Hi, we want a window cleaning robot in the shop next season. The buyers live in flats with tall framed windows that they can't reach safely from outside. It should hang on upright glass by itself, wet it on whichever side it is heading, and scrub about a square metre a minute. It carries 50 ml of water. Count on a friction of 0.4 to 0.45 between wet cloth and glass, and on 5 to 35 °C. If the mains fails, a new one has to stay up for another 30 minutes. People also tie it to our 5 mm safety rope. Its anchor must take 200 N, which is what a 1 m fall into 4.5 m of rope gives.

We sell online, so parcel cost and returns matter. Keep it within 340 x 170 x 85 mm and 1.4 kg. One hand must be able to carry it, and pull it off the glass while it still holds on. Dirty cloths come off without tools, and there should be no small loose parts to lose. Repairs should need only an ordinary screwdriver to open the case. It has to work with what we already buy: a 24 V, 4 A adapter with a 5.2 mm round lead, and an infrared handset, which must reach the robot from either side of the pane.

We plan on 60,000 a year, and it should cost us no more than €45 to build, so that we can sell at €199. The maker is a plastics moulder with a hand assembly line. Their moulds open straight. Each side slide costs us extra, and they have no unscrewing cores.

The designer's answer:

**What has to stick, and how hard**

I start with the weight. At 1.2 kg the robot pulls down with 12 N, and with the drag of a scrubbing cloth I count 13 N along the glass. At a friction of 0.4 the part that grips must be pressed on with at least 33 N.

Two layouts fit the size limit. The first is a suction box on two belts with a cloth round its edge. In 170 mm of width, two 25 mm belts and two 20 mm strips of cloth leave a cup 80 mm wide. At 300 mm long that gives 240 cm² of suction. But the cloth is only dragged, and scrubbing would need a third drive. The second is two round pads, each of them cup, cloth and wheel at once. One grips while the body swings about it and the other scrubs, and then they change roles. That takes two drives and one fan, which suits €45, so I choose it.

The pads are 149 mm across and 152 mm apart, which leaves 3 mm between them. Each holds vacuum over a radius of about 57 mm, or 102 cm². At 4,000 Pa that is 41 N a pad.

A 62 mm impeller at 24,000 rpm has a tip speed of 78 m/s. Taking 0.6 of ρu² gives about 4,400 Pa, and I allow 400 Pa for the ducts. Cooling air costs about 4% of the hold, which leaves about 39 N a pad. Two fans would need no long duct, but they double the dearest motor. One brushless motor in the middle serves both pads.

Air rises through pad and wheel, passes a tunnel under each output gear, reaches the impeller, and leaves down a chimney through a grille under the waist. Damp air from the pads therefore never crosses boards, battery or gears. One foam gasket seals duct, chimney and gear rooms from each other.

**Turning a pad without a brake**

A scrubbing pad needs 41 N x 0.45 x 57 mm = 1.05 N m, and its lip seal about 0.08 more. The idle wheel must stand still, or the robot creeps down. Spur gears alone would need a brake, so the first stage is a single-start worm with a lead angle of 4.8°. At a friction of 0.09 it holds, though not by much, and it passes 0.46 of the power. It slips below 0.083 x cos 20° = 0.078, so the hold is to be tested with the fan shaking it; a smaller lead angle would ask for a stronger motor.

The motor is a brushed 385 type, rated at 14 mN m. The ratio is 30 x 40/17 x 51/17 = 211.8. With 0.92 for the spur stages the wheel gets 0.014 x 211.8 x 0.42 = 1.25 N m, against the 1.13 needed. It idles at 8,700/211.8 = 41 rpm.

Standing on the gears, which reach 43 mm above the glass, the 41 mm motor would end at 84 mm without a cover over it. It lies flat instead, which the worm wants anyway. A steel plate on its face sits between ribs and takes the worm's thrust.

The output hub runs in a 6801 and a 6802 bearing, 11 mm apart. The upper one carries most. The 13 N at the pad's face puts 13 x 20.5/11 = 24 N on it, and the 74 N on the gear's teeth at peak torque puts 74 x 19/11 = 128 N. Together that is 152 N, which is little against its static rating of about 1 kN. A hexagon 10 mm across flats drives the wheel. There is no encoder: a gyro measures the swing, and motor current shows when a pad meets the frame.

**Water on both sides**

Pressure nozzles would need a stronger pump and a valve for each side. I use a 16 mm piezo mesh disc on each side, tilted 36° from the glass, and switch each one by itself. A small pump sends water round from the tank through both chambers and back. It enters each chamber low and leaves high, so air is driven out, but for a small bubble. The pump runs when the cord end is lowest, with the dip pipe under water.

The tank is filled from below, behind one pad. A screw cap would need an unscrewing core, so a soft plug is pushed in. It hangs on a tether and can't get lost.

**Hands, rope and mouldings**

A strap lies flat along the top. Its tail ends in a stud that slides 14 mm, so the strap arches about 24 mm over a hand. Pulling the robot off against 82 N puts 77 N along the strap. Leather would stretch, so a woven backing carries the pull.

The rope goes round a 4 mm stainless pin in a niche in the end wall. Even if the pin's upper end took all 200 N, on about 2.1 mm of ABS, that would be 200/(4 x 2.1) = 24 MPa of bearing pressure, against a yield of about 40.

At 60,000 a year the shells, ducts, wheels and tank are moulded in ABS, with 2 mm walls in the shells and draft on the walls and ribs. The rope's niche is the one undercut in the lower shell that I pay a slide for; the hose barbs need slides too. The pad ring's catches are formed from beneath through the ring, without any. The worm wheel has a helix that a straight mould can't release, so its blank is moulded and the teeth are hobbed. The impeller and its shroud are glass-filled nylon, welded together, because they carry the speed.

**Wires, order and repair**

The main board lies over one wheel and the battery over the other. Wires end in keyed plugs at the board's edge, and only like loads share a kind of plug. No wire crosses a turning joint. One infrared receiver looks into the room through the lamp ring round the button. The other looks through the pane by a light pipe in the waist, clear of the pads.

The lower shell is filled from above: gears and motors, gasket and duct cover, fan, spray, boards and battery. The top cover is built aside and goes on with six cross-recess screws from below. Wheels and pads come last. For a repair the two pads come off and the six screws are in reach. The button board's lead has a spare loop, so the cover can be lifted, and this lead and the supply's unplugged.

**Against the brief**

- Size: met, 301 x 149 x 74.5 mm over pads and button.
- Mass: met by estimate, about 1.2 kg.
- Water: met, 50 ml, but only filled to the brim.
- Wetting on either side: to be tested. Each side sprays by itself, but the chambers refill only when the cord end is lowest.
- Grip: to be tested. 13/39 asks for a friction of 0.33, and we have 0.4. That holds only while the scrubbing pad turns against the swing, so that its reaction carries the weight's 12 x 0.076 = 0.9 N m. Where a level body sinks, the controller must turn the pad with the swing instead, or the two would add up. With the body upright the weight has hardly any arm, so there it must turn the pad against the swing both ways, and start and stop it with the swing: its reaction offsets the drag, but with the body still its 39 x 0.4 x 0.057 = 0.89 N m would take all that the gripping pad can hold, and leave nothing for the weight.
- Scrubbing at 0.45: to be tested. By calculation it is 1.25 N m against 1.13, a thin margin that rests on the worm's friction.
- A square metre a minute: to be tested. It would be missed in 149 mm strips. They ask for 0.11 m/s, or 14 rpm of swing. The scrubbing pad's middle then moves at 0.22 m/s, but its edge turns on the glass at only 0.11, so it is mostly dragged. That takes up to 39 x 0.4 = 16 N, all that the gripping pad can hold. So the controller must take the robot across the pane sideways with its body upright, and both pads clean a 301 mm strip at 0.055 m/s. That is 0.301 x 0.055 x 60 = 0.99 m² a minute, before any time lost in reversing. The moving pad's middle then goes at 0.11 m/s, or 7 rpm of swing, and its edge turns on the glass at 0.16, so it scrubs more than it drags. Reversing brings the rate below 0.99, so the swing must be faster; whether the grip allows that is to be worked out, then tested.
- 30 minutes without mains: met when new and at room temperature, by calculation; to be tested at 5 °C. 11.2 Wh at 19.3 W lasts 35 minutes. In the cold the pack must still give 9.7 Wh, or it needs bigger cells. At 80% capacity it lasts 28 minutes, so an old pack falls short. The slower fan still presses with 47 N, four times the weight.
- Adapter: met at work, with 3.1 A, and the cord relief is moulded round its 5.2 mm lead. With fan and both bridges at their limits it is 1.9 + 2 x 0.92 + 0.2 = 3.94 A, which leaves almost nothing. The tolerance of those limits can take it past 4 A, so the bridges' limit must come down.
- Rope anchor: to be tested. By calculation the pin presses on the ABS with at most 24 MPa, but a fall is a shock. The bending of the niche's roof is still to be worked out; it may have to be thicker.
- One hand: the pull puts 77/5.3 = 15 N a mm on the backing beside the bezel, which takes 90, and 65 x 2/22 + 41/25 = 8 MPa on the stud's neck, of ABS's 40. 24 mm is snug for a thick glove, so it is to be tested.
- 5 to 35 °C: to be tested. I estimate the worm wheel at 74 °C in a 25 °C room, so about 84 °C at 35. Each gear room has its own cooling air for this. How strong the wheel's acetal teeth are at that heat is to be worked out.
- Cloths without tools: the pad rings snap on at six catches. The release force is to be tested.
- Nothing loose, and a screwdriver to open the case: met.
- Handset from both sides: a receiver faces each way; range to be tested.
- Cost: not costed, so €45 isn't shown; all parts must be priced before release. One fan, brushed motors without brakes or encoders, and ABS with few slides serve it.

Two weak spots remain. The robot has no edge sensors, so it needs a framed pane. And both pads share one vacuum, so a bad leak under one weakens the other. That could drop the robot, so the controller must halt both wheels as soon as the vacuum sensor shows a leak: standing on two pads, it needs only 12/0.4 = 30 N of the 78. This rule, and those for sinking and for the upright crossing, aren't in the model yet.

Next:

1. Try the halt on a leaking pane. This holds up the release.
2. Try the upright crossing, with the pad's starts and stops, and time a square metre. This holds it up too.

design.py (build123d, millimetres) builds the pieces and their assembly, and ends with product, the parts list, where each made piece names the folder of its shop programs. Its other words: bodies: what moves as one, the first standing still; joins: how the copies of a body hold; joints: a tree, each at 0 in the pose drawn; stops: copies that meet at the end of a range; couples: gears, screws, belts and cables; cables: drawn only; order: each copy with the way it comes from, and how far; show: about six seconds of the product at work; stands: false if it is held, hung or bolted down; mounted: what a wall, door or bench holds; slings: cloth or cord fast to two bodies; yearly: how many are made in a year; spec: the ratings, loads, sizes and flows of such a product; drives: what moves each axis; tools: tool points with their payload. Part 1 of 3:

FILE: design.py
"""Two-disc window cleaning robot. It lies on its pads, the button end toward +y.

Heights are measured from the glass. Wheel A is at the button end; drive B is drive A turned half round.
"""
import functools
import math

from build123d import *


# ---- Mouldings in general
WALL, RIB, DRAFT, RIB_DRAFT, CORNER_R = 2, 1.4, 1, 0.6, 0.8
BOSS_D, PILOT_D, CLEAR_D = 6.2, 2.3, 3.2  # for 2.9 thread-forming screws
SMALL_BOSS_D, SMALL_PILOT_D, SMALL_CLEAR_D = 4.6, 1.75, 2.5  # for 2.2 thread-forming screws
BOARD_T = 1.6

# ---- Body
WHEEL_Y, LOBE_R, WAIST_R = 76, 71.5, 365
WAIST_CENTRE = math.sqrt((LOBE_R + WAIST_R) ** 2 - WHEEL_Y ** 2)
BOTTOM, SEAM, TOP, SHELL_DRAFT = 23, 40, 69.5, 4
FLOOR, CEILING = BOTTOM + WALL, TOP - WALL
LIP_H, LIP_INSET = 2, 1.2
BLIND_Z = FLOOR - 0.6  # where blind holes in the floor's bosses end
# A quarter of the cover: place on the seam, inset and height of the crease, hollow of the bevel, inset of the top face
WAIST_ROWS = [(0, 5.9, 56, 0.7, 12.7), (16, 5.3, 55.4, 0.7, 12.5), (32, 4.1, 54, 0.6, 11.9),
              (48, 2.7, 52.3, 0.4, 11.2), (62, 1.5, 51, 0.2, 11.3)]  # by y
LOBE_ROWS = [(0, 0.7, 50, 0, 13.4), (15, 0.5, 49.5, 0, 16.2), (30, 0.5, 49.5, 0, 18.8), (45, 0.5, 49.5, 0, 20.1),
             (60, 0.5, 49.5, 0, 19.7), (75, 0.5, 49.5, 0, 18.3), (90, 0.5, 49.5, 0, 17.4)]  # by angle


def both_ends(places):
    """Places at the button end, and the same turned half round."""
    return [*places, *[(-x, -y) for x, y in places]]


CASE_SCREWS = [(-57.2, -26.3), (58.5, 34.5), *both_ends([(-52, 112), (19, 136.5)])]
CASE_BORE_D, CASE_FUNNEL, CASE_SEAT = 6, 0.8, BOTTOM + 5.5

# ---- Vent tray
TRAY_L, TRAY_W, TRAY_R, TRAY_Z, TRAY_WALL, TRAY_BLEND, TRAY_BRIM = 75, 42, 6, 16, 1.8, 0.7, 0.5
GRILLE_PITCH, GRILLE_WINDOW, GRILLE_COUNT = (10.7, 6.1), (8.9, 4.3), (6, 2)
TRAY_SCREWS, TRAY_PEGS = both_ends([(30, 15)]), both_ends([(-30, 15)])
EXHAUST_AT, EXHAUST_SIZE = (-30.5, 2.2), (9.5, 19)

# ---- Strap, button and stud
BUTTON_Y, STUD_Y = 87.5, -98
CAP_HALF_W, CAP_TIP, CAP_SLOPE, CAP_R, CAP_LUG_Y = 9.9, 18.2, 34, 8, 6
RING_IN, RING_OUT, BEZEL_IN, SLEEVE_OUT, BEZEL_OUT, STRAP_OUT = 0.1, 1.6, 1.9, 3.4, 7.8, 9  # offsets from the cap
STRAP_T, STRAP_SQUEEZE = 2, 0.2
BACKING_T = 0.6  # the woven layer under the strap's face, which takes the pull
STRAP_TOP, BUTTON_TOP = TOP + STRAP_T, 74.5
STRAP_TAIL = [(CAP_HALF_W + STRAP_OUT, -61.5), (12.5, -71.5), (12.5, -103.4), (6.4, -110.1)]
STRAP_END = -111.1
STUD_D, STUD_NECK_D, STUD_FOOT = 16.6, 6.2, CEILING - 0.2
# The stud slides in a slot under the strap, which then arches 24 over a hand; 82 N at the grip pull 77 N along it
STUD_TRAVEL, STUD_PLAY, WASHER_D, WASHER_T = 14, 0.2, 11, 0.8
BEZEL_SCREWS = [(x, y) for x in (-14, 14) for y in (-6, 6)]
BEZEL_BOSS_D = 4.2
SWITCH_BOARD_TOP, SWITCH_H, SWITCH_BODY_H, BUTTON_TRAVEL = 60.5, 5, 3.6, 0.3
SWITCH_BOARD = (-32, 20, -15.5, 15.5)  # x from, x to, y from, y to about the button
SWITCH_SOCKET, RING_EYE, EYE_NOTCH = (-24, 0), (11, 0), (6.6, 2)  # the receiver that looks into the room through the lamp ring
RING_FOOT, BUTTON_SLACK = 66, 0.2  # the slack keeps the tolerances of cap, ring and switch off the contact

# ---- Cord
CORD_Z, CORD_D, CORD_OUT, CORD_IN, COLLAR_D = 59.5, 5.2, 7.6, 7, 9.1
CORD_NECK, CORD_FLANGE, CORD_FLANGE_T = (7.4, 7.4, 2.2), 13, 3  # neck and flange are square, so that the lead can't twist
CORD_BACK = -WALL - 0.1 - CORD_FLANGE_T
TIP_RUN, TIP_RISE = LOBE_ROWS[-1][4] - LOBE_ROWS[-1][1], TOP - LOBE_ROWS[-1][2]
CORD_ANGLE = math.degrees(math.atan2(TIP_RUN, TIP_RISE))
CORD_Y = -(WHEEL_Y + LOBE_R - LOBE_ROWS[-1][4] + (TOP - CORD_Z) * TIP_RUN / TIP_RISE)
CORD_PLACE = Pos(0, CORD_Y, CORD_Z) * Rot(90 - CORD_ANGLE, 0, 0)

# ---- Eye for the safety rope: a niche in the end wall, 6 clear round an upright steel pin
ROPE_Y, ROPE_PIN_L, ROPE_HEAD_D, ROPE_HEAD_H = -140, 12, 6, 1
NICHE_W, NICHE_R, NICHE_BACK, NICHE_FLOOR, NICHE_ROOF, NICHE_EDGE_R = 16.4, 5, -131.3, 25.4, 31.6, 0.8

# ---- Pads, rings and wheels
PAD_R, PAD_H, PAD_T, PAD_FLAT_R, PAD_RISE, PAD_EDGE_R, HEM_R = 74.5, 13, 3, 61, 2.2, 4.6, 62
PAD_SEAM = PAD_H - PAD_EDGE_R
RING_R, COLLAR_T, RING_RIBS = 52.5, 1.8, 24
RIM_R, PIP_R = PAD_R - PAD_T + 0.2, 57  # the pad is drawn as stretched over the rim, and pips on the face drive it
CATCHES, CATCH_W, CATCH_T, BARB, RELEASE = 6, 10, 1.1, 0.5, 35  # the ramps hold 60 N straight, and let go at 20 N on the rim
SILL = 7.5  # the catches' slits end here; below, the ring's bore is whole, and the ring seal's lip lies on it
SKIRT_R, SKIRT_FOOT, RING_SEAL_TOP, RING_SEAL_PRESS = 49.4, 4, 8.5, 0.6
DECK_Z, DECK_TOP, WHEEL_EYE_R, SPOKES = 12.5, 14.5, 27, 6
CREST_Z = DECK_TOP + BARB / math.tan(math.radians(RELEASE))
HEX_AF, HEX_FOOT, HUB_D = 10, 10.8, 14.4
SPIGOT_R, SPIGOT_H, LIP_STRETCH, LIP_Z = 40.5, 6, 0.7, DECK_TOP - 0.5
BEARING_W, BEARING_LAND = 5, 3
SEAT_PLAY, CRUSH_D, CRUSH = 0.3, 1.6, 0.2  # each ring clears its seat and is gripped by eight ribs, on the diameter
LOWER_BORE, LOWER_D, LOWER_Z = 12, 21, BOTTOM - BEARING_W  # bearing 6801
UPPER_BORE, UPPER_D, UPPER_Z = 15, 24, 29  # bearing 6802
TOWER_D, TOWER_TOP, TOWER_RIB_R = 28, UPPER_Z + BEARING_W, 29.5

# ---- Gearing: 30 x 40/17 x 51/17 = 211.8 to 1, so the pad turns at 41 rpm idle and 33 rpm at rated load
# Each train runs in a room of its own, which the pads' air doesn't enter. Worm, teeth and pins get 3 g of PTFE-filled PAO grease, NLGI 2.
FINE_M, COARSE_M, THINNING = 0.8, 1, 0.1
WORM_WHEEL_TEETH, PINION_TEETH, SECOND_TEETH, OUTPUT_TEETH = 30, 17, 40, 51
WORM_PITCH_D, WORM_HUB_D, WORM_HUB_L, WORM_L, WORM_BORE = 9.6, 6.5, 3, 15, 2.25
WORM_LEAD, WORM_D, WORM_ROOT_D = math.pi * FINE_M, WORM_PITCH_D + 2 * FINE_M, WORM_PITCH_D - 2.5 * FINE_M
LEAD_ANGLE = math.degrees(math.atan(FINE_M / WORM_PITCH_D))  # also the helix of the worm wheel
WORM_GROOVE, WORM_CHAMFER = WORM_LEAD / 2 + 0.02, 0.5  # the groove is measured at the pitch line
MOTOR_X, MOTOR_Z, MOTOR_FACE, MOTOR_D, MOTOR_L, MOTOR_SHAFT_D = 41.5, 39.5, 92.5, 27.7, 38, 2.3
MOTOR_HOLES, MOTOR_NOSE_D, MOTOR_TAGS = [(0, -8), (0, 8)], 10, (-10, 10)  # as on an RS-385 can
PLATE_T, PLATE_R = 1.5, 14.4
CRADLE_YS = (60, MOTOR_FACE - 0.9)
PIN_D, PIN_L, GEAR_FOOT, GEAR_HEAD, GEAR_HUB_D = 4, 22, 28.3, 43.3, 7.8
PIN_SOCKET_D, END_PLAY = PIN_D + 0.05, 0.4  # each pin is shut in between sockets in the shell and in the duct cover
LOW_FACE, HIGH_FACE, WORM_FACE = (29, 35), (36, 43), (MOTOR_Z - 3, MOTOR_Z + 3)
FIRST_AT = (MOTOR_X - (WORM_PITCH_D + FINE_M * WORM_WHEEL_TEETH) / 2, 108.3)
FINE_SPAN, COARSE_SPAN = FINE_M * (PINION_TEETH + SECOND_TEETH) / 2, COARSE_M * (PINION_TEETH + OUTPUT_TEETH) / 2
FIRST_SPAN = math.dist(FIRST_AT, (0, WHEEL_Y))
OUTPUT_TURN = math.degrees(math.atan2(FIRST_AT[1] - WHEEL_Y, FIRST_AT[0])
                           + math.acos((COARSE_SPAN ** 2 + FIRST_SPAN ** 2 - FINE_SPAN ** 2) / (2 * COARSE_SPAN * FIRST_SPAN)))


def polar(r, angle, about=(0, 0)):
    return about[0] + r * math.cos(math.radians(angle)), about[1] + r * math.sin(math.radians(angle))


SPRUE_PAD = polar(SPIGOT_R - 2.3, -50, (0, WHEEL_Y))
SECOND_AT = polar(COARSE_SPAN, OUTPUT_TURN, (0, WHEEL_Y))
FINE_WAY = math.degrees(math.atan2(FIRST_AT[1] - SECOND_AT[1], FIRST_AT[0] - SECOND_AT[0]))
FIRST_TURN = FINE_WAY + (FINE_WAY - OUTPUT_TURN) * SECOND_TEETH / PINION_TEETH
WORM_Y = FIRST_AT[1] - (WORM_L + WORM_HUB_L) / 2
WORM_TURN = 180 - 360 * (FIRST_AT[1] - WORM_Y) / WORM_LEAD - WORM_WHEEL_TEETH * FIRST_TURN
GEAR_PINS = both_ends([FIRST_AT, SECOND_AT])

# ---- Duct, gear rooms and their cover
DUCT_HALF_W, DOME_Y = 22, 44
DOME = [(56.5, DOME_Y), (56.5, 102), (47, 119), (14, 129), (-12, 129), (-29.5, 98), (-29.5, 58), (-DUCT_HALF_W, DOME_Y)]
DUCT = both_ends([(DUCT_HALF_W, DOME_Y), *DOME])
DUCT_TOP, GASKET_T, LID_Z, DOME_TOP = 33, 1.5, 34, 48
LID_TOP = LID_Z + WALL
HUMP_R, HUMP_YS = 14.6, (MOTOR_FACE - MOTOR_L - 0.5, MOTOR_FACE + 5)
DUCT_SCREWS = both_ends([(63, 72), (33, 130), (-21.5, 126)])
FAN_SCREWS = both_ends([(29, 34), (-29, 34)])
GROMMETS, GROMMET_SLOT, GROMMET_HOLES = both_ends([(MOTOR_X, 48)]), (9, 5.2), (-1.3, 1.3)  # a two-pin PH plug passes the slot
PRESSURE_PORT = (15, 38.5)
# From each wheel the air rises into a tunnel, which leads it under the output gear and through the gear room's wall into the duct
TUNNEL_W, TUNNEL_YS, TUNNEL_ROOF = 32, (DOME_Y - WALL - 0.8, 66), DUCT_TOP - 1.7
# The vacuum also draws cooling air through the body and each gear room: in over motor and worm, out by a jet in the tunnel's roof
COOLING_INLETS, COOLING_INLET_D = both_ends([(MOTOR_X, 68), (MOTOR_X, 80), (50, 106)]), 2.5
COOLING_JETS, COOLING_JET_D = both_ends([(-12, 48)]), 2.8
# From the fan all air goes down a chimney into the vent tray, so that none from the pads passes boards or battery
CHIMNEY = (-38.3, -DUCT_HALF_W - WALL - 0.1, -8.5, 23.5)  # x from, x to, y from, y to

# ---- Fan
# At 24,000 rpm the 62 mm wheel makes 4,400 Pa. Tunnels and chimney take 400, and 4,000 Pa hold two pads of R57 on with 82 N.
# The cloth lets 2.8 l/s through. The cooling air adds 0.6 l/s and costs 4 % of that hold; together they ask 12 mN m and 39 W.
IMPELLER_R, EYE_R, BLADES, BLADE_T = 31, 11, 9, 1.2
SHROUD_Z, SHROUD_T, BLADE_SEAT, DISC_Z, DISC_T = 37, 1.5, 0.4, 44, 1.6
VOLUTE = [(33, 140), (34.5, 60), (36, -20), (37.5, -100), (39, -180)]  # radius, angle
TONGUE_Y, OUTLET_YS, FAN_TOP, FAN_SEAT = 21, (3, CHIMNEY[3]), 48.5, 49.5
FAN_SHAFT_D, FAN_PILOT_D, FAN_BASE_D, FAN_THREAD_L = 3, 8, 30, 6.5
GUARD_D, GUARD_T, GUARD_TOP = FAN_BASE_D + 2, 1.6, CEILING - 0.2
HOSE_Y, FORK_XS, COMB_Y, SUPPLY_X, BATTERY_LEAD_X, WIRE_LOW = -21.5, (-8, 8), 12, -36, -27, 58.5  # where hoses and leads are held
FAN_MOTOR_HOLES = [polar(9, angle) for angle in (90, 210, 330)]

# ---- Spray
POD_X, POD_D, POD_WALL, POD_FACE_Z, POD_SLANT, POD_TOP = 51.8, 19.7, 1.4, 14.2, 36, 33
PODS, POD_EARS = both_ends([(POD_X, 0)]), both_ends([(0, 14)])
POD_SCREWS = [(x, y + ear) for x, y in PODS for _, ear in POD_EARS]
ATOMISER_D, ATOMISER_T, CHAMBER_D, CHAMBER_OUT_D = 16, 0.7, 8.2, 11.6
SEAL_D, SEAL_BORE, SEAL_T, SEAL_SQUEEZE = 14.6, 8, 2, 0.4
POD_BORE, GUIDE_Y, GUIDE_PLAY = POD_D - 2 * POD_WALL + 0.2, 3, 0.05  # the lid's guide ribs bear on the pod's bore
CHAMBER_DEPTH = POD_WALL + ATOMISER_T + SEAL_T - SEAL_SQUEEZE
CHAMBER_X = -CHAMBER_DEPTH * math.sin(math.radians(POD_SLANT))
PORT_X = POD_X + CHAMBER_X
HOSE_D, HOSE_BORE, HOSE_BEND, NIPPLE_D, NIPPLE_BORE, NIPPLE_H, NIPPLE_Y = 5, 2.5, 6, 3.2, 1.4, 5, 3
HOSE_BARB_D = 3.5
TANK = [(33.5, -21), (33.5, -105), (57, -105), (63.5, -86), (63.5, -64), (57, -21)]  # holds 50 ml
TANK_R, TANK_WALL, TANK_TOP, FILLER, FILLER_D = 5, 1.5, 52.5, (49, -38), 8.4
NECK_D, NECK_SEAL_D, NECK_SEAL_T, NECK_SQUEEZE = FILLER_D + 2.7, 17.6, 1, 0.3  # the filler leaves the air room beside a bottle's spout
TETHER_AT, TETHER_D = (29, -27), 3
TANK_OUT, TANK_RETURN, TANK_VENT = (40, -97), (46.5, -28), (50, -65)
TANK_STOPS = [(42, -18.7, 90), (42, -107.3, 90), (61.7, -37, -9), (65.6, -75, 0)]  # x, y, turn
PUMP_AT, PUMP_H, PUMP_PORTS, PUMP_LUGS, LUG_Z = (-48, 34), 19, [(4.5, 0), (-4.5, 0)], [(0, -11), (0, 42)], POD_TOP - WALL
PUMP_SCREWS = [(PUMP_AT[0] + x, PUMP_AT[1] + y) for x, y in PUMP_LUGS]

# ---- Boards and battery
MAIN_BOARD = [(-54, 51), (22, 51), (22, 123), (-31, 123), (-54, 100)]
MAIN_BOARD_Z = 50.5
MAIN_BOARD_TOP = MAIN_BOARD_Z + BOARD_T
MAIN_SCREWS = [(-24, 67), (17.5, 76), (17.5, 100), (-24, 100)]
BOARD_PROP, BUZZER_AT, PRESSURE_AT, SENSOR_H = (-48, 81.5), (-38, 107), (14, 111), 3.5
BREATHER_AT = (36, -120)
SOCKETS = {"motor B": (-47, 56, 0), "supply": (-37, 58.5, 0), "battery": (-26.3, 56, 0), "fan": (-13.6, 56, 0),
           "atomiser R": (-2, 56, 0), "receiver": (6.6, 56, 0), "motor A": (15, 56, 0),
           "atomiser L": (-49, 65, 90), "pump": (-49, 74.5, 90), "switch": (-49, 91, 90)}  # x, y, turn
JST = {"ZH": (1.5, 3, 3.5, 4.5, 5.6), "PH": (2, 3.9, 4.5, 6, 8), "XH": (2.5, 4.9, 5.75, 7, 9.8),
       "VH": (3.96, 3.9, 8.5, 10.9, 16.5)}  # pitch, width beyond the pins, depth, height, mated height
# Only like loads share a kind of plug, so that none fits where it would do harm. The supply's lies on its side.
CONNECTORS = {"Supply": ("VH", 2, ["supply"]), "Backup": ("XH", 3, ["battery"]), "Four-pin": ("XH", 4, ["fan"]),
              "Spray": ("XH", 2, ["pump"]), "Two-pin": ("PH", 2, ["motor A", "motor B"]),
              "Three-pin": ("PH", 3, ["atomiser R", "atomiser L"]), "Six-pin": ("PH", 6, ["switch"]),
              "Signal": ("ZH", 3, ["receiver"])}  # series, pins, uses
WINDOW_AT, WINDOW_D, RECEIVER_H = (56.5, 19.5), 4.4, 5.1  # in the open waist, 80 from wheel A and so clear of its pad
RECEIVER_AT, RECEIVER_Z, RECEIVER_SIZE, RECEIVER_HOLES = (50.5, 21.5), 37.5, (23, 13), [(-8, -3), (-2, 3.3)]
RECEIVER_SOCKET = (6, 0)
RECEIVER_SCREWS = [(RECEIVER_AT[0] + x, RECEIVER_AT[1] + y) for x, y in RECEIVER_HOLES]
BATTERY_AT, BATTERY_SIZE, TAPE_T = (3.5, -65), (57, 53, 14.8), 1
BATTERY_Z = DOME_TOP + TAPE_T

BASE = (Align.CENTER, Align.CENTER, Align.MIN)
HANGING = (Align.CENTER, Align.CENTER, Align.MAX)
CUT = Mode.SUBTRACT


# ---------------------------------------------------------------- Features that many pieces share

def taper(height, draft=DRAFT):
    return abs(height) * math.tan(math.radians(draft))


def drafted(outline, z0, z1, draft=DRAFT, mode=Mode.ADD):
    """Extrudes an outline from z0 up or down to z1, narrowing by the draft."""
    solids = [Solid.extrude(face, (0, 0, z1 - z0)) for face in outline.faces()]
    if draft:
        neutral = Plane.XY if z1 > z0 else Plane.YX
        solids = [solid.draft(solid.faces().filter_by(Plane.XY, reverse=True), neutral, draft) for solid in solids]
    add([solid.moved(Pos(0, 0, z0)) for solid in solids], mode=mode)


def pocket(outline, z0, z1, draft=DRAFT, radius=CORNER_R):
    """Hollows an outline from z0 to its floor at z1, with the floor's corner rounded."""
    with BuildPart() as hollow:
        drafted(outline, z0, z1, draft)
        fillet(hollow.edges().group_by(Axis.Z)[-1 if z1 > z0 else 0], radius)
    add(hollow.part, mode=CUT)


def posts(places, d, z0, z1, draft=RIB_DRAFT, mode=Mode.ADD):
    """Round bosses or holes from z0 to z1: d across at z1, wider toward z0 by the draft."""
    radii = (d / 2 + taper(z1 - z0, draft), d / 2)[::1 if z1 > z0 else -1]
    with Locations(*[(x, y, min(z0, z1)) for x, y in places]):
        if draft:
            Cone(*radii, abs(z1 - z0), align=BASE, mode=mode)
        else:
            Cylinder(d / 2, abs(z1 - z0), align=BASE, mode=mode)


def holes(places, d, z0, z1):
    posts(places, d, z0, z1, 0, CUT)


def pilots(places, d, mouth, bottom):
    """Drafted blind holes for thread-forming screws, d across at half their depth, with a chamfered mouth."""
    spread = taper(bottom - mouth, RIB_DRAFT)
    posts(places, d - spread, mouth, bottom, mode=CUT)
    lead_in(places, d + spread - 0.02, mouth, 1 if bottom > mouth else -1, 0.3)


def lead_in(places, d, z, way=-1, size=0.4):
    """Chamfers the mouths of holes that run from z down (-1) or up (1)."""
    posts(places, d, z, z + way * size, 45, CUT)


def bars(places, length, width, radius=0):
    """Rectangles at (x, y, turn)."""
    with BuildSketch() as sketch:
        with Locations(*[Pos(x, y) * Rot(0, 0, turn) for x, y, turn in places]):
            RectangleRounded(length, width, radius) if radius else Rectangle(length, width)
    return sketch.sketch


def rays(count, r0, r1, width, turn=0, about=(0, 0)):
    """Radial bars, evenly spaced."""
    angles = [turn + 360 * k / count for k in range(count)]
    return bars([(*polar((r0 + r1) / 2, angle, about), angle) for angle in angles], r1 - r0, width)


def rounded(corners, radius, grow=0):
    with BuildSketch() as sketch:
        Polygon(*corners, align=None)
        fillet(sketch.vertices(), radius)
        if grow:
            offset(amount=grow)
    return sketch.sketch


def annulus(outside_d, inside_d):
    with BuildSketch() as sketch:
        Circle(outside_d / 2)
        Circle(inside_d / 2, mode=CUT)
    return sketch.sketch


def turned(corners, mode=Mode.ADD):
    """Revolves a section of (radius, z) corners about z."""
    with BuildSketch(Plane.XZ) as section:
        Polygon(*corners, align=None)
    revolve(section.sketch, Axis.Z, mode=mode)


def crush_ribs(centres, d, side, shoulder, way):
    """Ribs that grip a bearing ring d across from outside (1) or inside (-1), with a lead-in away from the shoulder."""
    places = [polar((d + side * (CRUSH_D - CRUSH)) / 2, angle, at) for at in centres for angle in range(0, 360, 45)]
    land = shoulder + way * BEARING_LAND
    posts(places, CRUSH_D, shoulder, land, 0)
    posts(places, CRUSH_D - 2 * taper(1.5, 14), land, land + way * 1.5, 14)


def nipples(places, z, barbed=True):
    """Spigots for 2.5 x 5 hose."""
    if barbed:
        posts(places, NIPPLE_D - 0.2, z - 0.5, z + NIPPLE_H / 2, 0)
        posts(places, HOSE_BARB_D - 2 * taper(NIPPLE_H / 2, 10), z + NIPPLE_H / 2, z + NIPPLE_H, 10)
    else:
        posts(places, NIPPLE_D - 0.15, z - 0.5, z + NIPPLE_H, DRAFT)
    holes(places, NIPPLE_BORE, z - WALL - 0.1, z + NIPPLE_H)


# ---------------------------------------------------------------- Outlines

def plan(inset=0):
    """Two lobes joined by tangent waist arcs."""
    r, waist = LOBE_R - inset, WAIST_CENTRE - WAIST_R - inset
    x, y = r * WAIST_CENTRE / (LOBE_R + WAIST_R), WHEEL_Y * (1 - r / (LOBE_R + WAIST_R))
    with BuildSketch() as sketch:
        with BuildLine():
            for s in (1, -1):
                ThreePointArc((s * x, s * y), (0, s * (WHEEL_Y + r)), (-s * x, s * y))
                ThreePointArc((-s * x, s * y), (-s * waist, 0), (-s * x, -s * y))
        make_face()
    return sketch.sketch


def hexagon(grow=0, y=0):
    """The button's rounded hexagon, or one that runs parallel to it."""
    half, tip = CAP_HALF_W + grow, CAP_TIP + grow / math.cos(math.radians(CAP_SLOPE))
    side = tip - half * math.tan(math.radians(CAP_SLOPE))
    return rounded([(u, y + v) for u, v in both_ends([(half, side), (0, tip), (-half, side)])], CAP_R + grow)


def bezel_opening():
    """Room for the bezel's sleeve and bosses, in the strap and in the cover."""
    with BuildSketch() as sketch:
        add(hexagon(SLEEVE_OUT + 0.2, BUTTON_Y))
        with Locations(*[(x, BUTTON_Y + y) for x, y in BEZEL_SCREWS]):
            Circle(BEZEL_BOSS_D / 2 + 0.15)
    return sketch.sketch


def duct(grow=0):
    return rounded(DUCT, 4.5, grow)


def dome(end, grow=0):
    return rounded([(end * x, end * y) for x, y in DOME], 4.5, grow)


def cross_walls(grow=0):
    """Between the duct and each gear room."""
    return bars([(x, y, 0) for x, y in both_ends([(1.8, DOME_Y - WALL / 2)])], 2 * DUCT_HALF_W + 6.4, WALL + 2 * grow)


def chimney(grow=0):
    x0, x1, y0, y1 = CHIMNEY
    x1 += WALL * 0.75 * (grow > 0)  # its walls run into the duct's
    return rounded([(x0 - grow, y0 - grow), (x1, y0 - grow), (x1, y1 + grow), (x0 - grow, y1 + grow)], 1)


def tunnel(end):
    """The room in a tunnel, whose back is the bearing tower."""
    front, back = TUNNEL_YS
    with BuildSketch() as sketch:
        with Locations((0, end * (front + back) / 2)):
            Rectangle(TUNNEL_W, back - front)
        with Locations((0, end * WHEEL_Y)):
            Circle(TOWER_D / 2, mode=CUT)
    with BuildPart() as room:
        drafted(sketch.sketch, BOTTOM, TUNNEL_ROOF)
    return room.part


def volute(grow=0):
    """The fan's spiral, which opens clockwise and ends over the chimney."""
    end = OUTLET_YS[1] + grow
    y = end if grow else TONGUE_Y
    tongue = (-math.sqrt((VOLUTE[0][0] + grow) ** 2 - y ** 2), y)
    a, b, c, d = (polar(r + grow, angle) for r, angle in VOLUTE[1:])
    with BuildSketch() as sketch:
        with BuildLine():
            ThreePointArc(tongue, a, b)
            ThreePointArc(b, c, d)
            Polyline(d, (d[0], end), *[(tongue[0], end)] * (y < end), tongue)
        make_face()
        fillet(sketch.vertices().sort_by_distance((d[0], end))[0], 1 + grow)
        if y < end:
            fillet(sketch.vertices().sort_by_distance(tongue)[0], 0.6)
    return sketch.sketch


def teeth(module, count):
    """Involute spur teeth, 20 degrees, the first one on +x."""
    pitch, pressure = module * count / 2, math.radians(20)
    base, root, tip = pitch * math.cos(pressure), pitch - 1.25 * module, pitch + module

    def half_angle(r):
        slope = math.acos(min(base / r, 1))
        return math.degrees((math.pi / 2 - THINNING) / count + math.tan(pressure) - pressure - math.tan(slope) + slope)

    start = max(root, base)
    flank = (start, (start + tip) / 2, tip)
    step = 360 / count
    with BuildLine() as tooth:
        for side in (-1, 1):
            ThreePointArc(*[polar(r, side * half_angle(r)) for r in flank])
            if root < base:
                Line(polar(root, side * half_angle(root)), polar(base, side * half_angle(base)))
        Line(polar(tip, -half_angle(tip)), polar(tip, half_angle(tip)))
        Line(polar(root, half_angle(root)), polar(root, step - half_angle(root)))
    return Face(Wire([edge.rotate(Axis.Z, k * step) for k in range(count) for edge in tooth.edges()]))


def hex_drive(across_flats):
    with BuildSketch() as sketch:
        RegularPolygon(across_flats / 2, 6, major_radius=False)
    return sketch.sketch


# ---------------------------------------------------------------- Top cover

def cover_line(level):
    """A closed line round the cover; level(crease inset, crease z, hollow, top inset) gives its inset and height."""
    quarter = []
    for y, *row in WAIST_ROWS:
        out = Vector(math.sqrt(WAIST_R ** 2 - y ** 2), -y) / WAIST_R
        quarter.append((Vector(WAIST_CENTRE, 0) - out * WAIST_R, out, row))
    for angle, *row in LOBE_ROWS:
        out = Vector(*polar(1, angle))
        quarter.append((Vector(0, WHEEL_Y) + out * LOBE_R, out, row))

    def all_round(points):
        half = points[::-1] + [Vector(p.X, -p.Y, p.Z) for p in points[1:]]
        return half + [Vector(-p.X, p.Y, p.Z) for p in half[-2:0:-1]]

    seam = all_round([at for at, _, _ in quarter])
    run = [0]
    for a, b in zip(seam, seam[1:] + seam[:1]):
        run.append(run[-1] + (b - a).length)
    points = all_round([at - out * level(*row)[0] + Vector(0, 0, level(*row)[1]) for at, out, row in quarter])
    return Wire([Edge.make_spline(points, periodic=True, parameters=run)])


def skinned(*bands):
    """A solid closed by flat ends round bands of lines, each band one smooth face."""
    faces = [face for band in bands for face in Shell.make_loft(band, len(band) == 2).faces()]
    solid = Solid(Shell([Face(bands[0][0]), *faces, Face(bands[-1][-1])]))
    return solid.fix()


@functools.cache
def cover_skin():
    """Skirt, bevel and rounded brow."""
    seam = cover_line(lambda c, z, h, t: (0, SEAM))
    crease = cover_line(lambda c, z, h, t: (c, z))
    belly = cover_line(lambda c, z, h, t: ((c + t) / 2 + h, (z + TOP) / 2))
    brow = cover_line(lambda c, z, h, t: (t - 0.8 * (t - c) / (TOP - z), TOP - 0.8))
    crown = cover_line(lambda c, z, h, t: (t + 0.1, TOP - 0.22))
    top = cover_line(lambda c, z, h, t: (t + 0.9, TOP))
    return skinned([seam, crease], [crease, belly, brow], [brow, crown, top])


def cover_room(wall=WALL):
    """What lies more than a wall inside the cover."""
    mouth = cover_line(lambda c, z, h, t: (1.1 * wall, SEAM - LIP_H - 1))
    seam = cover_line(lambda c, z, h, t: (1.15 * wall, SEAM + 0.5))
    crease = cover_line(lambda c, z, h, t: (c + wall, z - 0.3 * wall))
    belly = cover_line(lambda c, z, h, t: ((c + t) / 2 + h + 0.8 * wall, (z + TOP) / 2 - 0.65 * wall))
    top = cover_line(lambda c, z, h, t: (t + 0.55 * wall, TOP - wall))
    return skinned([mouth, seam], [seam, crease], [crease, belly, top])


def wall_webs(length, width):
    """Webs that tie the case bosses to the outer wall."""
    ways = [math.degrees(math.atan2(y - math.copysign(WHEEL_Y, y) if abs(y) > WHEEL_Y else 0, x)) for x, y in CASE_SCREWS]
    return bars([(*polar(length / 2, way, at), way) for at, way in zip(CASE_SCREWS, ways)], length, width)


@functools.cache
def make_top_cover():
    slot_y, battery_top = STUD_Y + STUD_TRAVEL / 2, BATTERY_Z + BATTERY_SIZE[2]
    with BuildPart() as room:
        add(cover_room())
        posts(CASE_SCREWS, BOSS_D - 0.4, TOP, SEAM, mode=CUT)
        drafted(wall_webs(9, RIB + 0.5), TOP, SEAM + 1, RIB_DRAFT, CUT)
        drafted(bars([(s * (WASHER_D / 2 + 1.2), slot_y + 1, 90) for s in (-1, 1)], 30, RIB), TOP, CEILING - 3, RIB_DRAFT, CUT)
        drafted(bars([(x, BUTTON_Y, 90) for x in (-18, 18)], 24, RIB), TOP, SWITCH_BOARD_TOP, RIB_DRAFT, CUT)
        # Cheeks that keep the cord relief's flange from turning
        drafted(bars([(s * (CORD_FLANGE / 2 + 1), CORD_Y, 90) for s in (-1, 1)], 18, RIB + 0.4), TOP, CORD_Z - 8, RIB_DRAFT, CUT)
        # A frame round the battery, and ribs that hold battery and tank down
        length, width = BATTERY_SIZE[0] + 2.2, BATTERY_SIZE[1] + 2.2
        drafted(bars([(BATTERY_AT[0] + s * length / 2, BATTERY_AT[1], 90) for s in (-1, 1)], 40, RIB), TOP, battery_top - 5, RIB_DRAFT, CUT)
        drafted(bars([(BATTERY_AT[0] + x, BATTERY_AT[1] + s * width / 2, 0) for s in (-1, 1) for x in (-17, 15)], 10, RIB),
                TOP, battery_top - 5, RIB_DRAFT, CUT)
        drafted(bars([(BATTERY_AT[0], BATTERY_AT[1] + y, 0) for y in (-10.5, 14)], length, RIB), TOP, battery_top + 0.1, RIB_DRAFT, CUT)
        drafted(bars([(57, y, 0) for y in (-50, -85)], 22, RIB), TOP, TANK_TOP + TANK_WALL + 0.1, RIB_DRAFT, CUT)
    with BuildPart() as cover:
        add(cover_skin())
        drafted(plan(LIP_INSET), SEAM, SEAM - LIP_H, 2)
        add(room.part, mode=CUT)
        pilots(CASE_SCREWS, PILOT_D - 0.05, SEAM, SEAM + 14)
        drafted(bezel_opening(), CEILING - 0.5, TOP + 1, 0, CUT)
        with BuildSketch(Plane.XY.offset(CEILING)):  # the stud's slot
            with Locations((0, slot_y)):
                SlotOverall(STUD_TRAVEL + STUD_NECK_D, STUD_NECK_D + 2 * STUD_PLAY, rotation=90)
        extrude(amount=WALL, mode=CUT)
        with BuildSketch(Plane(CORD_PLACE)):
            RectangleRounded(*CORD_NECK)
        extrude(amount=2 * WALL, both=True, mode=CUT)
    return cover.part


def strap_blank():
    head = CAP_TIP + STRAP_OUT / math.cos(math.radians(CAP_SLOPE))
    half = STRAP_TAIL[0][0]
    right = [*STRAP_TAIL[::-1], (half, BUTTON_Y + head - half * math.tan(math.radians(CAP_SLOPE)))]
    with BuildSketch() as blank:
        Polygon((0, STRAP_END), *right, (0, BUTTON_Y + head), *[(-x, y) for x, y in right[::-1]], align=None)
        fillet([v for v in blank.vertices() if v.Y > 0], CAP_R + STRAP_OUT)
        fillet([v for v in blank.vertices() if STRAP_END + 0.1 < v.Y < 0], 4.5)
        fillet(blank.vertices().sort_by(Axis.Y)[0], 28)
        add(bezel_opening(), mode=CUT)
        with Locations((0, STUD_Y)):
            Circle(STUD_NECK_D / 2 + 0.1, mode=CUT)
    return blank.sketch


def make_strap():
    with BuildPart() as strap:
        drafted(strap_blank(), TOP + BACKING_T, STRAP_TOP, 0)
    return strap.part


def make_strap_backing():
    with BuildPart() as backing:
        drafted(strap_blank(), TOP, TOP + BACKING_T, 0)
    return backing.part


def make_bezel():
    foot, roof = STRAP_TOP - STRAP_SQUEEZE, BUTTON_TOP - 1.8
    with BuildPart() as bezel:
        drafted(hexagon(BEZEL_OUT), foot, BUTTON_TOP, 0)
        fillet(bezel.edges().group_by(Axis.Z)[-1], 2.8)
        drafted(hexagon(BEZEL_OUT - 2.2), foot, roof, 0, CUT)
        drafted(hexagon(SLEEVE_OUT), roof, CEILING)
        posts(BEZEL_SCREWS, BEZEL_BOSS_D - 0.2, roof, SWITCH_BOARD_TOP)
        drafted(hexagon(BEZEL_IN + 0.15), SWITCH_BOARD_TOP, BUTTON_TOP + 1, RIB_DRAFT, CUT)
        pilots(BEZEL_SCREWS, 1.55, SWITCH_BOARD_TOP, roof - 1)
    return bezel.part


def make_lamp_ring():
    """Stands on the switch board and guides the cap; it carries the lamps' light out, and the handset's in."""
    with BuildPart() as ring:
        drafted(hexagon(SLEEVE_OUT), RING_FOOT, CEILING - 0.1, 0)
        Box(2 * CAP_TIP, 22, 2 * TOP, mode=CUT)
        drafted(hexagon(RING_OUT + 0.15), RING_FOOT, BUTTON_TOP - 0.6, RIB_DRAFT)
        feet = [(s * 8.6, t * 13.6, -s * t * CAP_SLOPE) for s in (-1, 1) for t in (-1, 1)]
        drafted(bars(feet, 3, 1.5), RING_FOOT, SWITCH_BOARD_TOP, RIB_DRAFT)
        drafted(hexagon(RING_IN + 0.2), SWITCH_BOARD_TOP, BUTTON_TOP, RIB_DRAFT, CUT)
    return ring.part


def make_button_cap():
    flange, roof = RING_FOOT - BUTTON_SLACK, BUTTON_TOP - 1.6
    foot = flange - 1.3
    with BuildPart() as cap:
        drafted(hexagon(0.1), foot, BUTTON_TOP, RIB_DRAFT)
        chamfer(cap.edges().group_by(Axis.Z)[-1], 0.4)
        with BuildSketch() as lugs:  # at both tips and both sides, so that a press on one edge pivots on the other
            add(bars([(0, -CAP_LUG_Y, 0), (0, CAP_LUG_Y, 0)], 4 * CAP_TIP, 5))
            add(bars([(0, 0, 90)], 4 * CAP_TIP, 9))
            add(hexagon(1.5), mode=Mode.INTERSECT)
        drafted(lugs.sketch, foot, flange, 0)
        drafted(hexagon(-1.4), foot, roof, RIB_DRAFT, CUT)
        drafted(bars([(*RING_EYE, 0)], 6, EYE_NOTCH[0]), foot, foot + EYE_NOTCH[1], 0, CUT)  # clears the receiver
        drafted(bars([(0, 0, 0)], 2 * CAP_HALF_W - 2, 1.1), roof, roof - 2.5, 0)
        for turn in (0, 90):
            drafted(bars([(0, 0, turn)], 4, 1.2), roof, SWITCH_BOARD_TOP + SWITCH_H, RIB_DRAFT)
        with BuildSketch(Plane.XY.offset(BUTTON_TOP)):  # the power sign, sunk for the fingertip
            Circle(5.7)
            Circle(4.6, mode=CUT)
            with Locations((0, 5)):
                Rectangle(4, 6, mode=CUT)
            with Locations((0, 3.9)):
                SlotOverall(4.8, 1.1, rotation=90)
        extrude(amount=-0.4, mode=CUT)
    return cap.part


def make_stud():
    foot, roof = STRAP_TOP + 0.1, BUTTON_TOP - 1.8
    with BuildPart() as stud:
        posts([(0, 0)], STUD_D, foot, BUTTON_TOP, 0)
        fillet(stud.edges().sort_by(Axis.Z)[-1], 1.6)
        holes([(0, 0)], STUD_D - 3.4, foot, roof)
        posts([(0, 0)], STUD_NECK_D - 0.05, roof, STUD_FOOT)
        pilots([(0, 0)], PILOT_D, STUD_FOOT, BUTTON_TOP - 1)
    return stud.part


def make_cord_relief():
    """Its tapered collar is pushed out through the cover from inside. The flange takes the lead's pull on the wall, its twist
    on two cheeks of the cover, and its push on two posts of the duct cover."""
    r, back = COLLAR_D / 2, -WALL - 0.1
    with BuildPart() as relief:
        turned([(0, 2.6), (3, 2.6), (3.1, 3), (3.5, 3), (3.8, 2.6), (r, 0), (0, 0)])
        drafted(bars([(0, 0, 0)], *CORD_NECK), back, 0, 0)
        with BuildSketch(Plane.XY.offset(CORD_BACK)):
            half, edge = CORD_FLANGE / 2, CORD_FLANGE / 2 - taper(CORD_FLANGE / 2)
            Polygon(*both_ends([(half, edge), (0, half), (-half, edge)]), align=None)
        extrude(amount=CORD_FLANGE_T)
        holes([(0, 0)], CORD_D, -CORD_IN, CORD_OUT)
    return relief.part


def make_power_lead():
    """The robot's end of the lead that comes from the adapter."""
    with BuildPart() as lead:
        posts([(0, 0)], CORD_D, -CORD_IN, CORD_OUT, 0)
    return lead.part


# ---------------------------------------------------------------- Lower shell

WHEELS = both_ends([(0, WHEEL_Y)])


def motor_cradles(end):
    with BuildPart() as cradles:
        drafted(bars([(end * (MOTOR_X + 0.5), end * y, 0) for y in CRADLE_YS], 31, RIB + 0.2), FLOOR - 0.2, DUCT_TOP, RIB_DRAFT)
        with Locations((end * MOTOR_X, 0, MOTOR_Z)):
            Cylinder(MOTOR_D / 2 + 0.05, 4 * WHEEL_Y, rotation=(90, 0, 0), mode=CUT)
        drafted(bars([(end * (MOTOR_X + x), end * (MOTOR_FACE + PLATE_T + 0.9), 0) for x in (-12.5, 13)], 6, RIB + 0.2),
                FLOOR - 0.2, DUCT_TOP, RIB_DRAFT)
    return cradles.part


def niche():
    """The room round the rope pin, drafted for a slide."""
    mouth, half = -(WHEEL_Y + LOBE_R), NICHE_W / 2
    lean = taper(NICHE_BACK - mouth, RIB_DRAFT)
    with BuildPart() as room:
        with BuildSketch(Plane.XY.offset(NICHE_FLOOR)) as outline:
            Polygon((half + lean, mouth), (half, NICHE_BACK), (-half, NICHE_BACK), (-half - lean, mouth), align=None)
            fillet(outline.vertices().group_by(Axis.Y)[-1], NICHE_R)
        extrude(amount=NICHE_ROOF - NICHE_FLOOR)
        with BuildSketch(Plane.YZ):
            Polygon((mouth, NICHE_FLOOR), (NICHE_BACK, NICHE_FLOOR + lean), (NICHE_BACK, NICHE_ROOF - lean), (mouth, NICHE_ROOF), align=None)
        extrude(amount=NICHE_W, both=True, mode=Mode.INTERSECT)
    return room.part

@functools.cache
def make_lower_shell():
    root = FLOOR - 0.2
    with BuildPart() as inside:
        drafted(duct(WALL + 0.1), root, DUCT_TOP, RIB_DRAFT)
        pocket(duct(), DUCT_TOP + 0.1, FLOOR, RIB_DRAFT)
        drafted(cross_walls(), root, DUCT_TOP, RIB_DRAFT)
        front, back = DOME_Y - WALL / 2, TUNNEL_YS[1] + WALL
        drafted(bars([(0, end * (front + back) / 2, 0) for end in (1, -1)], TUNNEL_W + 2 * WALL, back - front), root, DUCT_TOP, RIB_DRAFT)
        drafted(chimney(WALL), root, DUCT_TOP, RIB_DRAFT)
        drafted(chimney(), DUCT_TOP, FLOOR, RIB_DRAFT, CUT)
        posts(WHEELS, TOWER_D, root, TOWER_TOP)
        for at in WHEELS:
            drafted(rays(6, 10, TOWER_RIB_R, RIB + 0.2, 0, at), root, FLOOR + 3, 0)
        posts(GEAR_PINS, GEAR_HUB_D, root, GEAR_FOOT - 0.1)
        add([motor_cradles(1), motor_cradles(-1)])
        posts(DUCT_SCREWS + FAN_SCREWS, BOSS_D - 0.2, root, LID_Z)
        posts(CASE_SCREWS, CASE_BORE_D + 3, root, CASE_SEAT + WALL)
        posts(CASE_SCREWS, BOSS_D, root, SEAM)
        drafted(wall_webs(9, WALL), root, CASE_SEAT + WALL, RIB_DRAFT)
        posts(POD_SCREWS + PUMP_SCREWS, SMALL_BOSS_D, root, LUG_Z)
        posts(RECEIVER_SCREWS, SMALL_BOSS_D, root, RECEIVER_Z)
        drafted(bars(TANK_STOPS, 4.4, RIB), root, FLOOR + 7, RIB_DRAFT)
        drafted(bars([(0, NICHE_BACK - 8.5, 0)], NICHE_W + 2 * WALL, 19), root, DUCT_TOP, RIB_DRAFT)
        drafted(bars([(0, ROPE_Y - 2, 0)], ROPE_HEAD_D + 3, 12, 3), DUCT_TOP, LID_Z, 0)
    with BuildPart() as room:
        drafted(plan(WALL), SEAM, FLOOR, SHELL_DRAFT)
        fillet(room.edges().group_by(Axis.Z)[0], 0.5)
        add(inside.part, mode=CUT)
    with BuildPart() as shell:
        drafted(plan(), SEAM, BOTTOM, SHELL_DRAFT)
        fillet(shell.edges().group_by(Axis.Z)[0], 1.5)
        add(room.part, mode=CUT)
        with BuildPart(mode=CUT):  # rebate for the cover's lip
            drafted(plan(LIP_INSET - 0.15), SEAM, SEAM - LIP_H - 0.2, 0)
            drafted(plan(WALL + 0.3), SEAM, SEAM - LIP_H - 0.2, 0, CUT)
        drafted(bars([(*BOARD_PROP, 0)], 10, RIB + 0.4), root, MAIN_BOARD_Z, RIB_DRAFT)
        drafted(bars([(BOARD_PROP[0] + 3.5, BOARD_PROP[1] + 2.5, 90)], 5, RIB + 0.2), root, MAIN_BOARD_Z - 2, RIB_DRAFT)
        # Over each wheel: spigot for the lip ring, seats for bearings 6801 and 6802, and the tunnel
        posts(WHEELS, 2 * SPIGOT_R - 0.1, BOTTOM, BOTTOM - SPIGOT_H)
        posts(WHEELS, 2 * SPIGOT_R - 3.6, BOTTOM - SPIGOT_H, BOTTOM, mode=CUT)
        posts([SPRUE_PAD], 3.8, BOTTOM, BOTTOM - SPIGOT_H)
        posts(WHEELS, LOWER_D + 4, BOTTOM, LOWER_Z)
        holes(WHEELS, LOWER_D - 2, BOTTOM, FLOOR)
        posts(WHEELS, UPPER_D - 2, UPPER_Z, FLOOR - 1, DRAFT, CUT)
        for d, shoulder, way in ((LOWER_D, BOTTOM, -1), (UPPER_D, UPPER_Z, 1)):
            posts(WHEELS, d + SEAT_PLAY, shoulder + way * BEARING_W, shoulder, mode=CUT)
            crush_ribs(WHEELS, d, 1, shoulder, way)
        add([tunnel(1), tunnel(-1)], mode=CUT)
        holes(COOLING_JETS, COOLING_JET_D, TUNNEL_ROOF, DUCT_TOP)
        drafted(bars([(*EXHAUST_AT, 0)], *EXHAUST_SIZE, 2), BOTTOM, FLOOR, 0, CUT)
        add(niche(), mode=CUT)
        fillet([edge for edge in shell.edges(Select.LAST) if max(v.Y for v in edge.vertices()) < ROPE_Y - PIN_D], NICHE_EDGE_R)
        posts([(0, ROPE_Y)], PIN_D + 2 * WALL, BOTTOM, LID_Z - ROPE_PIN_L, 0)
        holes([(0, ROPE_Y)], PIN_D + 0.1, LID_Z - ROPE_PIN_L, LID_Z)
        lead_in([(0, ROPE_Y)], PIN_D + 0.1, LID_Z, size=0.3)
        holes(PODS, POD_D + 0.2, BOTTOM, FLOOR + 1)
        # The filler lies behind pad B, which is taken off to fill. Sound holes and a breather let the cooling air in
        holes([FILLER], NECK_D + 0.3, BOTTOM, FLOOR)
        holes([FILLER], NECK_SEAL_D + 0.6, FLOOR - NECK_SEAL_T + NECK_SQUEEZE, FLOOR)
        holes([TETHER_AT], TETHER_D, BOTTOM, FLOOR)
        for at in (BUZZER_AT, BREATHER_AT):
            holes([at, *[polar(3.8, angle, at) for angle in range(0, 360, 60)]], 2.5, BOTTOM, FLOOR)
        holes([WINDOW_AT], WINDOW_D - 0.08, BOTTOM, FLOOR)
        lead_in([WINDOW_AT], WINDOW_D - 0.08, FLOOR, size=0.3)
        holes(TRAY_SCREWS + TRAY_PEGS, SMALL_CLEAR_D, BOTTOM, FLOOR)
        posts(CASE_SCREWS, CASE_BORE_D - 0.1, BOTTOM, CASE_SEAT, mode=CUT)
        lead_in(CASE_SCREWS, CASE_BORE_D - 0.1, BOTTOM, 1, CASE_FUNNEL)
        posts(CASE_SCREWS, CLEAR_D, SEAM, CASE_SEAT, mode=CUT)
        holes(GEAR_PINS, PIN_SOCKET_D, BLIND_Z, GEAR_FOOT)
        lead_in(GEAR_PINS, PIN_SOCKET_D, GEAR_FOOT - 0.1)
        pilots(DUCT_SCREWS + FAN_SCREWS, PILOT_D, LID_Z, BLIND_Z)
        pilots(POD_SCREWS + PUMP_SCREWS, SMALL_PILOT_D, LUG_Z, BLIND_Z)
        pilots(RECEIVER_SCREWS, SMALL_PILOT_D, RECEIVER_Z, BLIND_Z)
    return shell.part


def make_vent_tray():
    floor = TRAY_Z + TRAY_WALL
    with BuildPart() as tray:
        drafted(bars([(0, 0, 0)], TRAY_L, TRAY_W, TRAY_R), BOTTOM, TRAY_Z, 2)
        fillet(tray.edges().group_by(Axis.Z)[0], 1.2)
        brim = bars([(0, 0, 0)], TRAY_L + 2 * TRAY_BLEND, TRAY_W + 2 * TRAY_BLEND, TRAY_R + TRAY_BLEND)
        drafted(brim, BOTTOM, BOTTOM - TRAY_BRIM, 0)
        fillet(tray.faces().filter_by(Plane.XY).sort_by(Axis.Z)[1].inner_wires()[0].edges(), TRAY_BLEND - 0.05)
        pocket(bars([(0, 0, 0)], TRAY_L - 2 * TRAY_WALL, TRAY_W - 2 * TRAY_WALL, TRAY_R - TRAY_WALL), BOTTOM, floor, 2)
        with BuildSketch(Plane.XY.offset(TRAY_Z)):
            with GridLocations(*GRILLE_PITCH, *GRILLE_COUNT):
                RectangleRounded(*GRILLE_WINDOW, 0.8)
        extrude(amount=TRAY_WALL, mode=CUT)
        posts(TRAY_SCREWS, SMALL_BOSS_D, floor, BOTTOM)
        pilots(TRAY_SCREWS, SMALL_PILOT_D, BOTTOM, floor - 0.3)
        posts(TRAY_PEGS, SMALL_CLEAR_D - 0.3, floor, FLOOR - 0.2)
    return tray.part


def make_receiver_window():
    """A light pipe with a domed tip, from the underside of the waist up to the receiver."""
    with BuildPart() as window:
        posts([(0, 0)], WINDOW_D - 0.04, FLOOR, BOTTOM - 1.8)
        fillet(window.edges().sort_by(Axis.Z)[0], 1.7)
        posts([(0, 0)], WINDOW_D + 2.6, FLOOR, FLOOR + 1.2, 0)
        posts([(0, 0)], WINDOW_D - 0.2, FLOOR, RECEIVER_Z - RECEIVER_H - 0.2)
    return window.part


# ---------------------------------------------------------------- Duct

def hump(end, grow=0):
    """Half a barrel over a drive motor."""
    r, (back, front) = HUMP_R + grow, HUMP_YS
    with BuildPart() as barrel:
        with BuildSketch(Plane.XY.offset(MOTOR_Z)):
            Polygon((MOTOR_X, back - grow - 0.5), (MOTOR_X + r, back - grow), (MOTOR_X + r, front + grow),
                    (MOTOR_X, front + grow + 0.5), align=None)
        revolve(axis=Axis((MOTOR_X, 0, MOTOR_Z), (0, -1, 0)), revolution_arc=180)
    return barrel.part.rotate(Axis.Z, 0 if end > 0 else 180)


def cord_posts():
    """They stand behind the cord relief's flange when the case is shut."""
    with BuildPart() as stops:
        drafted(bars([(x, CORD_Y + 5.2, 90) for x in (-4.7, 4.7)], 10, RIB + 0.4), LID_TOP, CORD_Z - 0.5, RIB_DRAFT)
        split(bisect_by=Plane(CORD_PLACE).offset(CORD_BACK - 0.15), keep=Keep.BOTTOM)
    return stops.part


@functools.cache
def make_duct_cover():
    roof = DOME_TOP - WALL
    with BuildPart() as cover:
        with BuildSketch(Plane.XY.offset(LID_Z)):
            add(duct(3.4))
            add(volute(WALL + 0.4))
            with Locations(*DUCT_SCREWS, *FAN_SCREWS):
                Circle(4)
            add(bars([(x - math.copysign(4, x), y, 0) for x, y in FAN_SCREWS + DUCT_SCREWS[::3]], 8, 7.6))
            add(bars([(x, y - math.copysign(4, y), 0) for x, y in DUCT_SCREWS if abs(y) > WHEEL_Y], 7.6, 8))
            add(chimney(WALL + 1.2))
            add(bars([(0, ROPE_Y + 3, 0)], 12.4, 14.6, 2))  # keeper over the rope pin
        extrude(amount=WALL)
        posts([(0, ROPE_Y)], ROPE_HEAD_D + 2.4, LID_TOP, LID_TOP + ROPE_HEAD_H, 0)
        holes([(0, ROPE_Y)], ROPE_HEAD_D + 0.2, LID_Z, LID_Z + ROPE_HEAD_H + 0.1)
        add(cord_posts())
        for end in (1, -1):
            drafted(dome(end, WALL), LID_TOP, DOME_TOP)
            add(hump(end, WALL))
            pocket(dome(end), LID_Z, roof)
            add(hump(end), mode=CUT)
        with BuildPart():  # beads that hold the motors down in their cradles
            for end in (1, -1):
                with Locations(*[(end * MOTOR_X, end * y, MOTOR_Z) for y in (CRADLE_YS[0], CRADLE_YS[1] - 4)]):
                    Cylinder(HUMP_R + 0.5, RIB, rotation=(90, 0, 0))
                    Cylinder(MOTOR_D / 2, RIB, rotation=(90, 0, 0), mode=CUT)
            split(bisect_by=Plane.XY.offset(MOTOR_Z + 10))
        posts(GEAR_PINS, GEAR_HUB_D, roof, GEAR_HEAD + END_PLAY, 0)
        holes(GEAR_PINS, PIN_SOCKET_D, GEAR_HEAD, BLIND_Z + PIN_L + END_PLAY)
        lead_in(GEAR_PINS, PIN_SOCKET_D, GEAR_HEAD + END_PLAY, 1)
        posts(MAIN_SCREWS, SMALL_BOSS_D, GEAR_HEAD + 0.5, MAIN_BOARD_Z, 0)
        pilots(MAIN_SCREWS, SMALL_PILOT_D, MAIN_BOARD_Z, GEAR_HEAD + 1.7)
        # Stiffening ribs, which also place the battery
        drafted(bars([(BATTERY_AT[0] - 4, BATTERY_AT[1] - BATTERY_SIZE[1] / 2 - 1, 0)], 50, RIB), DOME_TOP, DOME_TOP + 3, 0)
        drafted(bars([(x, -108, 90) for x in (-14, 0, 14)], 31, RIB), DOME_TOP, DOME_TOP + 2, 0)
        nipples([PRESSURE_PORT], LID_TOP, barbed=False)  # the vacuum draws this hose on
        with BuildSketch(Plane.XY.offset(LID_Z)):  # the fan's outlet
            x0, x1, (y0, y1) = CHIMNEY[0], CHIMNEY[1] - 1.7, OUTLET_YS
            add(rounded([(x0, y0), (x1, y0), (x1, y1), (x0, y1)], 1))
            Circle(VOLUTE[0][0] - 0.2, mode=CUT)
        extrude(amount=WALL, mode=CUT)
        holes([(0, 0)], 2 * EYE_R + 3.6, LID_Z, LID_TOP)
        holes(DUCT_SCREWS + FAN_SCREWS, CLEAR_D, LID_Z, LID_TOP)
        holes(COOLING_INLETS, COOLING_INLET_D, MOTOR_Z, MOTOR_Z + HUMP_R + WALL)
        for at in GROMMETS:
            drafted(Pos(*at) * grommet_slot(), roof - 1, DOME_TOP, 0, CUT)
    return cover.part


def make_duct_gasket():
    """Seals the duct, the two gear rooms and the chimney, each from the others."""
    with BuildPart() as gasket:
        with BuildSketch(Plane.XY.offset(LID_Z - GASKET_T)):
            add(duct(3.2))
            add(chimney(3))
            add(duct(-0.2), mode=CUT)
            add(cross_walls(1.2))
            add(chimney(-0.2) - duct(3.2), mode=CUT)
        extrude(amount=GASKET_T)
    return gasket.part


def grommet_slot(grow=0):
    with BuildSketch() as sketch:
        SlotOverall(*[size + 2 * grow for size in GROMMET_SLOT])
    return sketch.sketch


def make_grommet():
    """Is threaded on a motor's two 1.5 cores, and seals them into the duct cover."""
    with BuildPart() as grommet:
        drafted(grommet_slot(0.9), 0, 1.2, 0)
        drafted(grommet_slot(0.25), 0, -WALL, 0)
        drafted(grommet_slot(0.65), -WALL, -WALL - 1.2, 30)
        holes([(x, 0) for x in GROMMET_HOLES], 1.3, -WALL - 1.2, 1.2)
    return grommet.part


# ---------------------------------------------------------------- Fan

def blades(grow=0):
    """Backward-curved, for a wheel that turns clockwise seen from above."""
    with BuildSketch() as sketch:
        for k in range(BLADES):
            turn = 360 * k / BLADES
            spine = Edge.make_three_point_arc(polar(EYE_R + 2, turn), polar(21.5, turn + 36), polar(IMPELLER_R - 1.8, turn + 62))
            SlotArc(spine, BLADE_T + grow)
    return sketch.sketch


def make_impeller():
    with BuildPart() as impeller:
        turned([(0, DISC_Z + DISC_T), (IMPELLER_R, DISC_Z + DISC_T), (IMPELLER_R, DISC_Z), (5, DISC_Z), (3.8, DISC_Z - 1.5),
                (3, SHROUD_Z + 1), (0, SHROUD_Z + 1)])
        drafted(blades(), DISC_Z, SHROUD_Z + SHROUD_T - BLADE_SEAT, RIB_DRAFT)
        holes([(0, 0)], FAN_SHAFT_D - 0.05, SHROUD_Z, DISC_Z + DISC_T)
        lead_in([(0, 0)], FAN_SHAFT_D - 0.05, DISC_Z + DISC_T)
    return impeller.part


def make_shroud():
    top = SHROUD_Z + SHROUD_T
    with BuildPart() as shroud:
        turned([(EYE_R, LID_Z + 0.3), (EYE_R + 1.2, LID_Z + 0.3), (EYE_R + 1.3, SHROUD_Z), (IMPELLER_R, SHROUD_Z), (IMPELLER_R, top),
                (EYE_R + 0.8, top), (EYE_R + 0.1, top - 0.7)])
        drafted(blades(0.05), top - BLADE_SEAT, top, 0, CUT)  # the blades are welded into these grooves
    return shroud.part


def make_fan_housing():
    roof = FAN_TOP - WALL
    with BuildPart() as housing:
        drafted(volute(WALL), LID_TOP, FAN_TOP)
        with BuildSketch(Plane.XY.offset(LID_TOP)):
            for x, y in FAN_SCREWS:
                SlotCenterPoint((0.88 * x, 0.88 * y), (x, y), 7.6)
        extrude(amount=WALL)
        pocket(volute(), LID_TOP, roof, radius=0.5)
        holes(FAN_SCREWS, CLEAR_D, LID_TOP, LID_TOP + WALL)
        # A guard round the rotor, slotted for cooling air and the motor's lead, which also props the top cover
        posts([(0, 0)], GUARD_D + 2 * GUARD_T - 0.4, FAN_TOP, GUARD_TOP)
        drafted(bars([(x, HOSE_Y + 2.6, 90) for x in FORK_XS], 16, RIB + 0.3), FAN_TOP, GUARD_TOP, RIB_DRAFT)
        posts([(0, 0)], GUARD_D, GUARD_TOP, FAN_SEAT, mode=CUT)
        drafted(rays(6, GUARD_D / 2 - 1, GUARD_D / 2 + 3, 2.4, 30), GUARD_TOP, FAN_SEAT + 4, RIB_DRAFT, CUT)
        drafted(bars([(0, GUARD_D / 2, 0)], 6.4, 8), GUARD_TOP, FAN_SEAT, RIB_DRAFT, CUT)
        # Forks grip the two hoses that cross it, and a comb the leads of supply and battery
        drafted(bars([(x, HOSE_Y, 0) for x in FORK_XS], 3, HOSE_D - 0.1), GUARD_TOP, FAN_TOP + 0.5, RIB_DRAFT, CUT)
        drafted(bars([((SUPPLY_X + BATTERY_LEAD_X) / 2, COMB_Y, 0)], 17, RIB + 0.2), FAN_TOP, WIRE_LOW + 4, RIB_DRAFT)
        for x, width in ((SUPPLY_X, 3.3), (BATTERY_LEAD_X, 4)):
            drafted(bars([(x, COMB_Y, 0)], width, 3), WIRE_LOW + 4, WIRE_LOW - 1, RIB_DRAFT, CUT)
        holes([(0, 0)], FAN_PILOT_D + 0.1, roof, FAN_SEAT)
        holes(FAN_MOTOR_HOLES, CLEAR_D, roof, FAN_SEAT)
        lead_in(FAN_MOTOR_HOLES, CLEAR_D, roof, 1, 1.78)
    return housing.part


def make_fan_stator():
    with BuildPart() as stator:
        turned([(1.55, -WALL), (FAN_PILOT_D / 2, -WALL), (FAN_PILOT_D / 2, 0), (FAN_BASE_D / 2, 0), (FAN_BASE_D / 2, 3.5),
                (12, 3.5), (12, 14), (1.55, 14)])
        holes(FAN_MOTOR_HOLES, 3, 0, FAN_THREAD_L)
    return stator.part
